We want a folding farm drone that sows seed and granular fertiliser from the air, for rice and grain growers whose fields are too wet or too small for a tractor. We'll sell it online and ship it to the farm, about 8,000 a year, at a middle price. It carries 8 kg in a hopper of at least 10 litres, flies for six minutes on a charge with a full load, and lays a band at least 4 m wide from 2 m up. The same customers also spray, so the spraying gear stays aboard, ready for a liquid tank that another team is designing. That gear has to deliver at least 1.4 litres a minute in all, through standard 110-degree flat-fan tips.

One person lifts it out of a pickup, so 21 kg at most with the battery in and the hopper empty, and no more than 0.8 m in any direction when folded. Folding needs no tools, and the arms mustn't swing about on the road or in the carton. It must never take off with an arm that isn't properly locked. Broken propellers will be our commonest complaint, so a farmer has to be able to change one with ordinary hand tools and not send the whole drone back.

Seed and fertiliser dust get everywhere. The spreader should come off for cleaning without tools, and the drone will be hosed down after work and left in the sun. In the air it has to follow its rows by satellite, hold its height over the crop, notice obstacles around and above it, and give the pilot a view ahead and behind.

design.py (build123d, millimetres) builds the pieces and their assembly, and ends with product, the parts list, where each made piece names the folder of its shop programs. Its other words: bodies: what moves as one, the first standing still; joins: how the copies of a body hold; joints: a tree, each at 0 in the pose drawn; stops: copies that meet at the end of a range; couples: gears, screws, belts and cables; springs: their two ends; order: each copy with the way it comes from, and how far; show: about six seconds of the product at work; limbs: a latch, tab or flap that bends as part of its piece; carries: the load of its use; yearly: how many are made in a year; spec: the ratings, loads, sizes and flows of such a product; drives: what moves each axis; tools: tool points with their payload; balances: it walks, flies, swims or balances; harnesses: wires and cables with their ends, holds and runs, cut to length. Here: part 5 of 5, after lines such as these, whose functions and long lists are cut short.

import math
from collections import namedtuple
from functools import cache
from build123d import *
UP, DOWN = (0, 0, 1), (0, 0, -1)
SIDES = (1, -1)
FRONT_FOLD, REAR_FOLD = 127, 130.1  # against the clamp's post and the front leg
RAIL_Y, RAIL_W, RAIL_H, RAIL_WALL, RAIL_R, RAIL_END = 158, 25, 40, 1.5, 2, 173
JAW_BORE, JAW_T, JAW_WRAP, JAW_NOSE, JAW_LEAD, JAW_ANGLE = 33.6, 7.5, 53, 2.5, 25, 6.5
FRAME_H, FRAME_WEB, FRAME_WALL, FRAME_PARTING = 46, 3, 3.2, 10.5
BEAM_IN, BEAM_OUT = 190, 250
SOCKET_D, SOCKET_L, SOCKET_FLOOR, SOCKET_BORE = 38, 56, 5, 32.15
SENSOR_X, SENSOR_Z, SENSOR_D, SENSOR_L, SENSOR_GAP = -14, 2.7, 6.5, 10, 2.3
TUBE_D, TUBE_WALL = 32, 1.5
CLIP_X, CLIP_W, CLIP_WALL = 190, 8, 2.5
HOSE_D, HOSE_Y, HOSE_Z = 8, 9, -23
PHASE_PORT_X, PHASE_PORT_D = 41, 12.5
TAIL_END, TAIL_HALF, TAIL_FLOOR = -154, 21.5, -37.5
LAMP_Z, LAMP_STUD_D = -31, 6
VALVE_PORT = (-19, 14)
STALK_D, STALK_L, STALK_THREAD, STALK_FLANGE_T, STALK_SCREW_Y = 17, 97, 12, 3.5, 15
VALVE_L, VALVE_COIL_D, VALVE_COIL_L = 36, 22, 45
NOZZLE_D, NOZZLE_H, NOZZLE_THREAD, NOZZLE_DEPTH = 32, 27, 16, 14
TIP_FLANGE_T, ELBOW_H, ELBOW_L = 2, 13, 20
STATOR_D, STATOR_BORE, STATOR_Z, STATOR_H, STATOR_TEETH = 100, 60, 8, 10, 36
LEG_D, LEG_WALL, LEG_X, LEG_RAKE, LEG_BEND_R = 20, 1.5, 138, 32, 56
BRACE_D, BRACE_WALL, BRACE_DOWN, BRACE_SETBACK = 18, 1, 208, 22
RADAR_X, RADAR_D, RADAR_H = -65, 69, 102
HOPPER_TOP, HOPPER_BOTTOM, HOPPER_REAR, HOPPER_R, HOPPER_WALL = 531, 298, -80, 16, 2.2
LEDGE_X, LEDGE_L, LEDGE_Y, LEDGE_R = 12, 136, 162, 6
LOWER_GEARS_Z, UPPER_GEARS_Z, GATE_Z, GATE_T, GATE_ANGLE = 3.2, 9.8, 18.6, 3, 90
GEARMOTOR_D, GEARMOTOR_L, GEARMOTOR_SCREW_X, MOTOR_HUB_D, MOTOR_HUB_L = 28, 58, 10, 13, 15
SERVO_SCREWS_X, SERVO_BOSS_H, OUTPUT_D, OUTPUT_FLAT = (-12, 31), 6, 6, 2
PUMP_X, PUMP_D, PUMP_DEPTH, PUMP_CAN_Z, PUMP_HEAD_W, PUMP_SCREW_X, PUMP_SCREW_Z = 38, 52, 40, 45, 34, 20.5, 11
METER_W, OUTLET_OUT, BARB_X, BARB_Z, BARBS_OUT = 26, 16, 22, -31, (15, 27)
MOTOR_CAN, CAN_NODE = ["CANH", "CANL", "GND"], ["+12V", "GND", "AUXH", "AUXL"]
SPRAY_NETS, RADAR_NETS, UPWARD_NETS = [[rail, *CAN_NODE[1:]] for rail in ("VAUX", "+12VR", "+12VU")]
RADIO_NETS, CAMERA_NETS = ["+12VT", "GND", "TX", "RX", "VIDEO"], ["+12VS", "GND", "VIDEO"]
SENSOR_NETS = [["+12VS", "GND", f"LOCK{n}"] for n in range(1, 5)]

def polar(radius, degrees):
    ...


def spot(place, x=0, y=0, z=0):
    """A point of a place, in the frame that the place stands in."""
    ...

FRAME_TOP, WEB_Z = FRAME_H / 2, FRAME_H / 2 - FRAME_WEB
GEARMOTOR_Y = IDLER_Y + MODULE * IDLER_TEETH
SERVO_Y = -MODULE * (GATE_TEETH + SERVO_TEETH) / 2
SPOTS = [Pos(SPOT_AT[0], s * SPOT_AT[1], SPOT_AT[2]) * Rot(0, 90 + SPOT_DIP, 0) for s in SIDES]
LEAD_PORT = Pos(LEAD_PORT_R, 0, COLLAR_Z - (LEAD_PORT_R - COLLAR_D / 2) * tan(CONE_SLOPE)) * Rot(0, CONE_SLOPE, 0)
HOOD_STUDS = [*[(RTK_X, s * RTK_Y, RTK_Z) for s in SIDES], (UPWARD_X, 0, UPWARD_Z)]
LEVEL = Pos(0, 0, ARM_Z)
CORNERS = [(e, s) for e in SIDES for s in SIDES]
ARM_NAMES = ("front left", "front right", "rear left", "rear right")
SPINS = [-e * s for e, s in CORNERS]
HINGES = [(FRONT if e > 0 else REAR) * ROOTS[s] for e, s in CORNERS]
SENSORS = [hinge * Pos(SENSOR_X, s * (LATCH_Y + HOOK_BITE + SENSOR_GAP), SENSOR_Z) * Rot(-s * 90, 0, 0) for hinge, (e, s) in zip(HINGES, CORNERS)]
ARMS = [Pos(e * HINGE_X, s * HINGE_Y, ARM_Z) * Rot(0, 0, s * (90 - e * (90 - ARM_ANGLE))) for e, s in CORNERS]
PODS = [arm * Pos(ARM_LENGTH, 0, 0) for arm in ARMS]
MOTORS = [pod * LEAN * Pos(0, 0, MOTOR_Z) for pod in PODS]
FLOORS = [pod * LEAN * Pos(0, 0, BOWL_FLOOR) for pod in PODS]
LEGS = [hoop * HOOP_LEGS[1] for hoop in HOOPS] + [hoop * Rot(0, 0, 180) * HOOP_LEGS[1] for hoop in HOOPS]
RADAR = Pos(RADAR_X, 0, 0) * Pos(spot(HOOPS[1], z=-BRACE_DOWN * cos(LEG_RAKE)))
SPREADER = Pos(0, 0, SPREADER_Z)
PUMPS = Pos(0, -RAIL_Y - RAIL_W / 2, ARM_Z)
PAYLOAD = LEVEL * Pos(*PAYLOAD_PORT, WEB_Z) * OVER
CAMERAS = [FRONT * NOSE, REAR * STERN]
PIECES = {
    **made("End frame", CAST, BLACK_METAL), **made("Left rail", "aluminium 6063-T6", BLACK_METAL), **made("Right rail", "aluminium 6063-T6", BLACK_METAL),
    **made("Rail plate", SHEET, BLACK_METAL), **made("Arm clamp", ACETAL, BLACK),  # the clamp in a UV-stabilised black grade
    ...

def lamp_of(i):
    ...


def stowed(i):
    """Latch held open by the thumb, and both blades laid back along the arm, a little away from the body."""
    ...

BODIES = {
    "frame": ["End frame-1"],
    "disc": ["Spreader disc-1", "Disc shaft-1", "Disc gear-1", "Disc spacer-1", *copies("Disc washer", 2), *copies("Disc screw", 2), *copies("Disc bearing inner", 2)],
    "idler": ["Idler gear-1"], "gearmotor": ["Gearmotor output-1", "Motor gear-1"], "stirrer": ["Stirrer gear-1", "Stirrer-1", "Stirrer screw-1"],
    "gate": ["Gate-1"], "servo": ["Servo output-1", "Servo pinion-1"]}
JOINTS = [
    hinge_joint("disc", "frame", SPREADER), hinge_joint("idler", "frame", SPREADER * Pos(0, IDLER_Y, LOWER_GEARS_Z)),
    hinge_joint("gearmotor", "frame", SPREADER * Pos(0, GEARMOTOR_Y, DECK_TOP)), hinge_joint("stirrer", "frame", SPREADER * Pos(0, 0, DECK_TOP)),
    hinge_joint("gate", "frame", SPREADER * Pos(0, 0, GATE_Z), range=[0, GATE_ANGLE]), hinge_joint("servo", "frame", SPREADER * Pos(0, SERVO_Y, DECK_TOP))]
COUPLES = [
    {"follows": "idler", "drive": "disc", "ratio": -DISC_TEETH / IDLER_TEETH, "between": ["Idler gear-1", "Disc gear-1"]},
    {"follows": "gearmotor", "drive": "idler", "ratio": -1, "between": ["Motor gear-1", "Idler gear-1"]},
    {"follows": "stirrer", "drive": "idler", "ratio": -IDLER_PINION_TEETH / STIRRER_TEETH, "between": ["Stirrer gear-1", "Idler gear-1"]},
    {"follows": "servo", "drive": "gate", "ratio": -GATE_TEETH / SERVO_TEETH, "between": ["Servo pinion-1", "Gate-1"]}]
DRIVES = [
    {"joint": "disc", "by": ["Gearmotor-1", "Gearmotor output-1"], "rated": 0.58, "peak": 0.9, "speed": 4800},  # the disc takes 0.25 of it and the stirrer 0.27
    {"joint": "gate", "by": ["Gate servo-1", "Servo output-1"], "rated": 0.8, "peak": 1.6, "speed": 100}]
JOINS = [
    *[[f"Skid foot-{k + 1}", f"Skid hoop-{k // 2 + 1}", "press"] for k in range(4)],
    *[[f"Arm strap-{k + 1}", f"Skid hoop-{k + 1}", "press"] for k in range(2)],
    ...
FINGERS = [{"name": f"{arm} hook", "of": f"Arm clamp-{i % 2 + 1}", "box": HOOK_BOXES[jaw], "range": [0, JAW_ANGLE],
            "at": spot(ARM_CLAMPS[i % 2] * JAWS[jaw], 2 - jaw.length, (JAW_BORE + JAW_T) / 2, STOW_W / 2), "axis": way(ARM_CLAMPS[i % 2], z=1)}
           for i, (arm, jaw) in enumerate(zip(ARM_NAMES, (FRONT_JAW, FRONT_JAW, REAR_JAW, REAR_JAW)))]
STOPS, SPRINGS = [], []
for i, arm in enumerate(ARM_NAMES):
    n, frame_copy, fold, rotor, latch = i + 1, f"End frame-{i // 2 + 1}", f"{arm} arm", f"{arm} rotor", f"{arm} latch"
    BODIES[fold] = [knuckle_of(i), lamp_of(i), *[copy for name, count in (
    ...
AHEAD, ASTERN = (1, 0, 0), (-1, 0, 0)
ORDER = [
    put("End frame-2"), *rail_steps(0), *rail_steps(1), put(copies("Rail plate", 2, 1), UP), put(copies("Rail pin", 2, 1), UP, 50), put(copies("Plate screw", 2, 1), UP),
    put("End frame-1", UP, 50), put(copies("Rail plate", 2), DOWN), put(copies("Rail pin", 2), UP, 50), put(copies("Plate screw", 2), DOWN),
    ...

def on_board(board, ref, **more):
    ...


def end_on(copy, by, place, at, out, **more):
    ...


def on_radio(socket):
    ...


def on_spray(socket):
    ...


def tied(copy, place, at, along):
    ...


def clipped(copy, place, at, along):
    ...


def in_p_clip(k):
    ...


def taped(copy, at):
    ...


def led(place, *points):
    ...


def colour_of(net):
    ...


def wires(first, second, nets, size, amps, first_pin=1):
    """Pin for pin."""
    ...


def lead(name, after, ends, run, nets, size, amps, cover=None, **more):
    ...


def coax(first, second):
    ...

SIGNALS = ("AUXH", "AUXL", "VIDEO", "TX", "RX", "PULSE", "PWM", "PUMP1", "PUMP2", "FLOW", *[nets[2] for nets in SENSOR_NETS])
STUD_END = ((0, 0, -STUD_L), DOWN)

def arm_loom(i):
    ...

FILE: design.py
def pod_leads(i):
    (e, s), n, esc, arm, after = CORNERS[i], i + 1, f"Speed controller-{i + 1}", ARM_NAMES[i].capitalize(), f"Controller screw-{4 * i + 4}"
    sensor = end_on(f"Latch sensor-{n}", "lead", SENSORS[i], (0, 0, SENSOR_L), UP)
    valve = end_on(f"Solenoid valve-{n}", "JST GH 2", FLOORS[i], (5 - VALVE_COIL_L, 0, VALVE_COIL_D / 2 + 4 - STALK_L - VALVE_L / 2), UP, after=f"@{ARM_NAMES[i]} nozzle", fitted_in_place=True)
    if e > 0:
        board, tape = on_board("Flight controller-1", f"J{6 + i}"), taped("End frame-1", (224, s * 98, FRAME_TOP + 1))
        route = [104, *led(HINGES[i], (-22, -s * 5, 5), (-34, -s * 6, 6)), *led(LEVEL, (214, s * 142, 9), (216, s * 122, 23)), "tape", 80, *led(LEVEL, (228, s * 62, 48))]
    else:
        board, tape = on_board("Power board-1", f"J{9 + i}"), taped("End frame-2", (FRAME_WALL + 0.7 - BEAM_OUT, s * 104, 14))
        route = [104, *led(HINGES[i], (-22, -s * 5, -5), (-34, -s * 6, -6)), *led(LEVEL, (-222, s * 142, 12)), "tape", 100, *led(LEVEL, (-242, s * 75, 14), (-224, s * 42, 12))]
    return [
        lead(f"{arm} phases", f"Thermal pad-{n}", [end_on(f"Stator-{n}", "lead", MOTORS[i], (PHASE_PORT_X, 0, STATOR_Z - 3), DOWN), on_board(esc, "J2")],
             [105, *led(PODS[i], (54, 0, 0), (42, 0, -16), (28, 0, -3))], ["U", "V", "W"], "AWG12 silicone", 32),  # soldered before the board is screwed in
        lead(f"{arm} lamp lead", after, [end_on(lamp_of(i), "lead", PODS[i], (TAIL_END + 6, -3, LAMP_Z), AHEAD), on_board(esc, "J4", keyed="label")],
             [92, *led(PODS[i], (-133, -14, -22), (-116, -3, -31), (-100, -15, -25)), "socket", 92, *led(PODS[i], (-55, -19, -17))], ["+12VN", "LAMP"], "AWG28", 0.05,
             holds={"socket": tied(f"Motor mount-{n}", PODS[i], (-82, *polar(SOCKET_D / 2 + 1.2, -118)), AHEAD)}),
        lead(f"{arm} valve lead", after, [valve, on_board(esc, "J5", keyed="label")],
             [60, "stalk", 110, *led(FLOORS[i], (*VALVE_PORT, 0), (-18, 30, 22))], ["+12VN", "VALVE"], "AWG26 silicone", 0.25, "sleeve",
             holds={"stalk": tied(f"Nozzle stalk-{n}", FLOORS[i], (*polar(STALK_D / 2 + 1.6, 160), -STALK_L / 2), UP)}),
        lead(f"{arm} latch lead", "Board screw-4", [sensor, board], route, SENSOR_NETS[i], "AWG30", 0.02, holds={"tape": tape})]


def hose(i, out, along_frame, over_hinge, under_tube=(), **holds):
    (e, s), n = CORNERS[i], i + 1
    ends = {"meter": end_on("Flow meter-1", "fitting", PUMPS, (e * BARB_X, -out, BARB_Z), (e, 0, 0)),
            "nozzle": end_on(f"Hose elbow-{n}", "fitting", FLOORS[i], (-ELBOW_L, 0, ELBOW_H), ASTERN)}
    into_pod = led(PODS[i], (-212, HOSE_Y + 6, HOSE_Z - 13), (TAIL_END, HOSE_Y, HOSE_Z), (-90, HOSE_Y, HOSE_Z - 1))
    runs = [{"via": along_frame, "cover": "sleeve"}] if along_frame else []
    return {"name": f"{ARM_NAMES[i].capitalize()} hose", "after": "Pump screw-4", "ends": ends,
            "holds": {**holds, "arm": clipped(f"Hose clip-{n}", ARMS[i], (CLIP_X, HOSE_Y, HOSE_Z), AHEAD)},
            "runs": [*runs, [*over_hinge, spot(ARMS[i], 60, e * s * 8, -32), *under_tube, "arm", 253, *into_pod, "nozzle"]],
            "cables": [{"kind": "white PU hose 8x5", "d": HOSE_D, "from": "meter", "to": "nozzle"}]}


FLIGHT_BOARD, DRIVER_BOARD = "Flight controller-1", "Spreader board-1"
HARNESSES = [
    *[arm_loom(i) for i in range(4)], *[harness for i in range(4) for harness in pod_leads(i)],
    lead("Rear camera lead", "Stud nut-5", [end_on("Camera-2", "lead", CAMERAS[1], *STUD_END), on_board("Power board-1", "J13")], [40, *led(LEVEL, (-232, -12, 10))], CAMERA_NETS, "AWG28", 0.25),
    lead("Radio link", "Board screw-4", [on_board(FLIGHT_BOARD, "J3"), on_radio("link")], [70, *led(LEVEL, (253, 10, 54))], RADIO_NETS, "AWG24", 1.3),
    lead("Spray link", "Board screw-4", [on_board(FLIGHT_BOARD, "J2"), on_spray("link")], [75, *led(LEVEL, (188, 0, 62))], SPRAY_NETS, "AWG22", 2, "twisted"),
    lead("Payload link", "Board screw-4", [on_spray("payload"), end_on("Payload socket-1", "lead", PAYLOAD, *STUD_END)],
         [125, *led(LEVEL, (170, 50, 34), (155, 104, 46))], CAN_NODE, "AWG20 silicone", 6.2, "twisted"),
    lead("Front camera lead", "@chin", [end_on("Camera-1", "lead", CAMERAS[0], *STUD_END), on_radio("camera")], [80, *led(LEVEL, (278, 3, 22))], CAMERA_NETS, "AWG28", 0.25),
    *[lead(f"{side.capitalize()} spot lead", "@chin", [end_on(f"Spot lamp-{k + 1}", "lead", LEVEL * SPOTS[k], (0, 0, -14), DOWN), on_radio(f"{side} spot")],
           [110, *led(LEVEL, (281, 8 - 26 * k, -15), (274, -6 - 8 * k, 20))], ["+12V", "GND"], "AWG28", 0.2) for k, side in enumerate(("left", "right"))],
    lead("Upward radar lead", "@chin", [on_board(FLIGHT_BOARD, "J5"), end_on("Upward radar-1", "lead", LEVEL * Pos(HOOD_STUDS[2]), *STUD_END)],
         [105, *led(LEVEL, (252, -18, 50), (285, -24, 26), (290, -8, 26))], UPWARD_NETS, "AWG28", 0.35),
    *[{"name": f"{side.capitalize()} satellite lead", "after": "@chin", "cables": [coax("a", "b")],
       "ends": {"a": on_radio(f"{side} satellite"), "b": end_on(f"Satellite antenna-{k + 1}", "lead", LEVEL * Pos(HOOD_STUDS[k]), *STUD_END)},
       "runs": [["a", 195, *led(LEVEL, (250, s * 36, 54), (195, s * 70, 50), (176, s * 105, 36)), "b"]]} for k, (side, s) in enumerate(zip(("left", "right"), SIDES))],
    {"name": "Pump loom", "after": "Pump screw-4",
     "ends": {"module": on_spray("pumps"), "meter": end_on("Flow meter-1", "lead", PUMPS, (0, -1, BARB_Z + 4), (0, 1, 0)),
              **{f"pump{k + 1}": end_on(f"Pump-{k + 1}", "lead", PUMPS, (s * PUMP_X, -4, -20), DOWN) for k, s in enumerate(SIDES)}},
     "holds": {"rail": tied("Right rail-1", LEVEL, (102, 7 - RAIL_Y, -RAIL_H / 2 - 3), AHEAD)},
     "runs": [{"via": ["module", 245, *led(LEVEL, (170, -52, 34), (156, -106, 40), (154, -122, 20), (150, -122, -28), (132, -132, -40), (116, -146, -34)), "rail"], "cover": "braid"},
              ["rail", 80, *led(LEVEL, (55, -164, -29)), "pump1"], ["rail", 155, *led(LEVEL, (-15, -156, -26)), "pump2"], ["rail", 115, *led(LEVEL, (20, -160, -26)), "meter"]],
     "wires": [wire for k, (unit_, signal, amps) in enumerate((("pump1", "PUMP1", 1.3), ("pump2", "PUMP2", 1.3), ("meter", "FLOW", 0.1)))
               for wire in wires("module", unit_, ["+12V", "GND", signal], "AWG26", amps, 3 * k + 1)]},
    {"name": "Radar cable", "after": "Radar screw-4",
     "ends": {"radar": end_on("Radar-1", "lead", RADAR, (RADAR_D / 2 + 8, 0, -BRACE_D), AHEAD), "flight": on_board(FLIGHT_BOARD, "J4")},
     "holds": {**{name: tied("Brace-2", RADAR, (x - RADAR_X, 0, -BRACE_D / 2 - 2.6), AHEAD) for name, x in (("near", 50), ("far", 150))},
               "leg": tied("Skid hoop-2", LEGS[3], (-LEG_D / 2 - 2.6, 0, -110), UP)},
     "runs": [["radar", 74, "near", 101, "far", 145, *led(LEGS[3], (-24, -20, -170)), "leg", 282, *led(LEVEL, (178, -130, -62), (202, -122, 0), (201, -116, 30), (200, -66, 60)), "flight"]],
     "cables": [{"kind": "4x0.25 cable", "d": 4.6, "from": "radar", "to": "flight",
                 "cores": [[net, str(k), str(k), colour_of(net), 0.05 if net in SIGNALS else 1] for k, net in enumerate(RADAR_NETS, 1)]}]},
    lead("Gearmotor lead", "Driver screw-2", [end_on("Gearmotor-1", "lead", SPREADER, (GEARMOTOR_D / 2 - 0.4, GEARMOTOR_Y, 46), AHEAD), on_board(DRIVER_BOARD, "J2")],
         [88, *led(SPREADER, (40, 48, 50), (53, 25, 58))], ["+12V", "GND", "PWM"], "AWG20 silicone", 5.9),
    lead("Servo lead", "Driver screw-2", [end_on("Gate servo-1", "lead", SPREADER, (SERVO_SCREWS_X[1] - 4, SERVO_Y, 44), AHEAD), on_board(DRIVER_BOARD, "J3")],
         [75, *led(SPREADER, (43, -48, 49), (54, -28, 52))], ["+12V", "GND", "PULSE"], "AWG22", 0.3),
    {"name": "Spreader lead", "after": "Stirrer screw-1",
     "ends": {"a": on_board(DRIVER_BOARD, "J1"), "b": end_on("Payload socket-1", "M12 power 4", PAYLOAD, (0, 0, 10), UP, after="@spreader", fitted_in_place=True)},
     "holds": {"grommet": clipped("Lead grommet-5", SPREADER * LEAD_PORT, (0, 0, -1), UP)},
     "runs": [["a", 15, "grommet"], {"via": ["grommet", 205, (92, 30, 280), (105, 95, 268), (144, 120, 285), "b"], "cover": "sleeve"}], "wires": wires("a", "b", CAN_NODE, "AWG20 silicone", 6.2)},
    hose(0, BARBS_OUT[1], ["meter", 435, (75, -180, 306), (98, -100, 300), (98, 0, 300), (74, 80, 294), (85, 125, 312), "frame"], ["frame", 335, (195, 155, 320)],
         led(ARMS[0], (CLIP_X - 80, HOSE_Y, HOSE_Z)), frame=in_p_clip(0)),
    hose(1, BARBS_OUT[0], ["meter", 122, (75, -160, 319), "frame"], ["frame", 271, (195, -155, 320)], ["tube", 64], frame=in_p_clip(1),
         tube=tied("Arm tube-2", ARMS[1], (CLIP_X - 60, *polar((TUBE_D + HOSE_D) / 2 + 0.3, -115)), AHEAD)),
    hose(2, BARBS_OUT[0], ["meter", 268, (-160, -183, 318), (-212, -150, 320), "right", 186, "left"], ["left", 335, (-214, 160, 316), (-222, 212, 314)], left=in_p_clip(2), right=in_p_clip(3)),
    hose(3, BARBS_OUT[1], [], ["meter", 392, (-120, -200, 316), (-195, -214, 312)])]



def running(turns):
    return {**{f"{arm} rotor": spin * 360 * turns for arm, spin in zip(ARM_NAMES, SPINS)}, "disc": 180 * turns}


def parked(turns):
    return {joint: value + running(turns).get(joint, 0) for i in range(4) for joint, value in stowed(i).items()}


def folding(arms, angle):
    return {f"{arm} {joint}": value for arm in arms for joint, value in (("arm", angle), ("hook", JAW_ANGLE))}


product = {
    "name": "Agricultural seeding and spraying drone",
    "yearly": 8000,
    "pieces": PIECES,
    "bodies": BODIES,
    "joins": JOINS,
    "joints": JOINTS,
    "stops": STOPS,
    "limbs": FINGERS,
    "springs": SPRINGS,
    "couples": COUPLES,
    "drives": DRIVES,
    "tools": [{"on": "Hopper-1", "at": [LEDGE_X, 0, (HOPPER_TOP + HOPPER_BOTTOM) / 2], "payload_kg": 8}],
    "carries": [{"on": ["Hopper-1"], "newtons": 80}],
    "balances": True,
    "harnesses": HARNESSES,
    "order": ORDER,
    "show": [
        {"move": running(6), "seconds": 2.5, "steady": True},
        {"move": {**running(8), "gate": GATE_ANGLE}, "seconds": 1, "steady": True},
        {"move": parked(8), "seconds": 1},
        {"move": folding(ARM_NAMES[2:], REAR_FOLD), "seconds": 1.2},
        {"move": folding(ARM_NAMES[:2], FRONT_FOLD), "seconds": 1.2},
        {"move": {**{f"{arm} latch": 0 for arm in ARM_NAMES}, **{finger["name"]: 0 for finger in FINGERS}}, "seconds": 0.2}],
    "spec": {"grams": 16800, "volts": 51.8, "watts": 3000,  # 13 kg empty and a battery of 3.8 kg
             "flows": [{"of": "water", "bar": 3, "in": spot(FLOORS[1], 3 - ELBOW_L, 0, ELBOW_H), "out": spot(FLOORS[1], z=-STALK_L - VALVE_L - NOZZLE_DEPTH - 8), "bore": 3}]}}
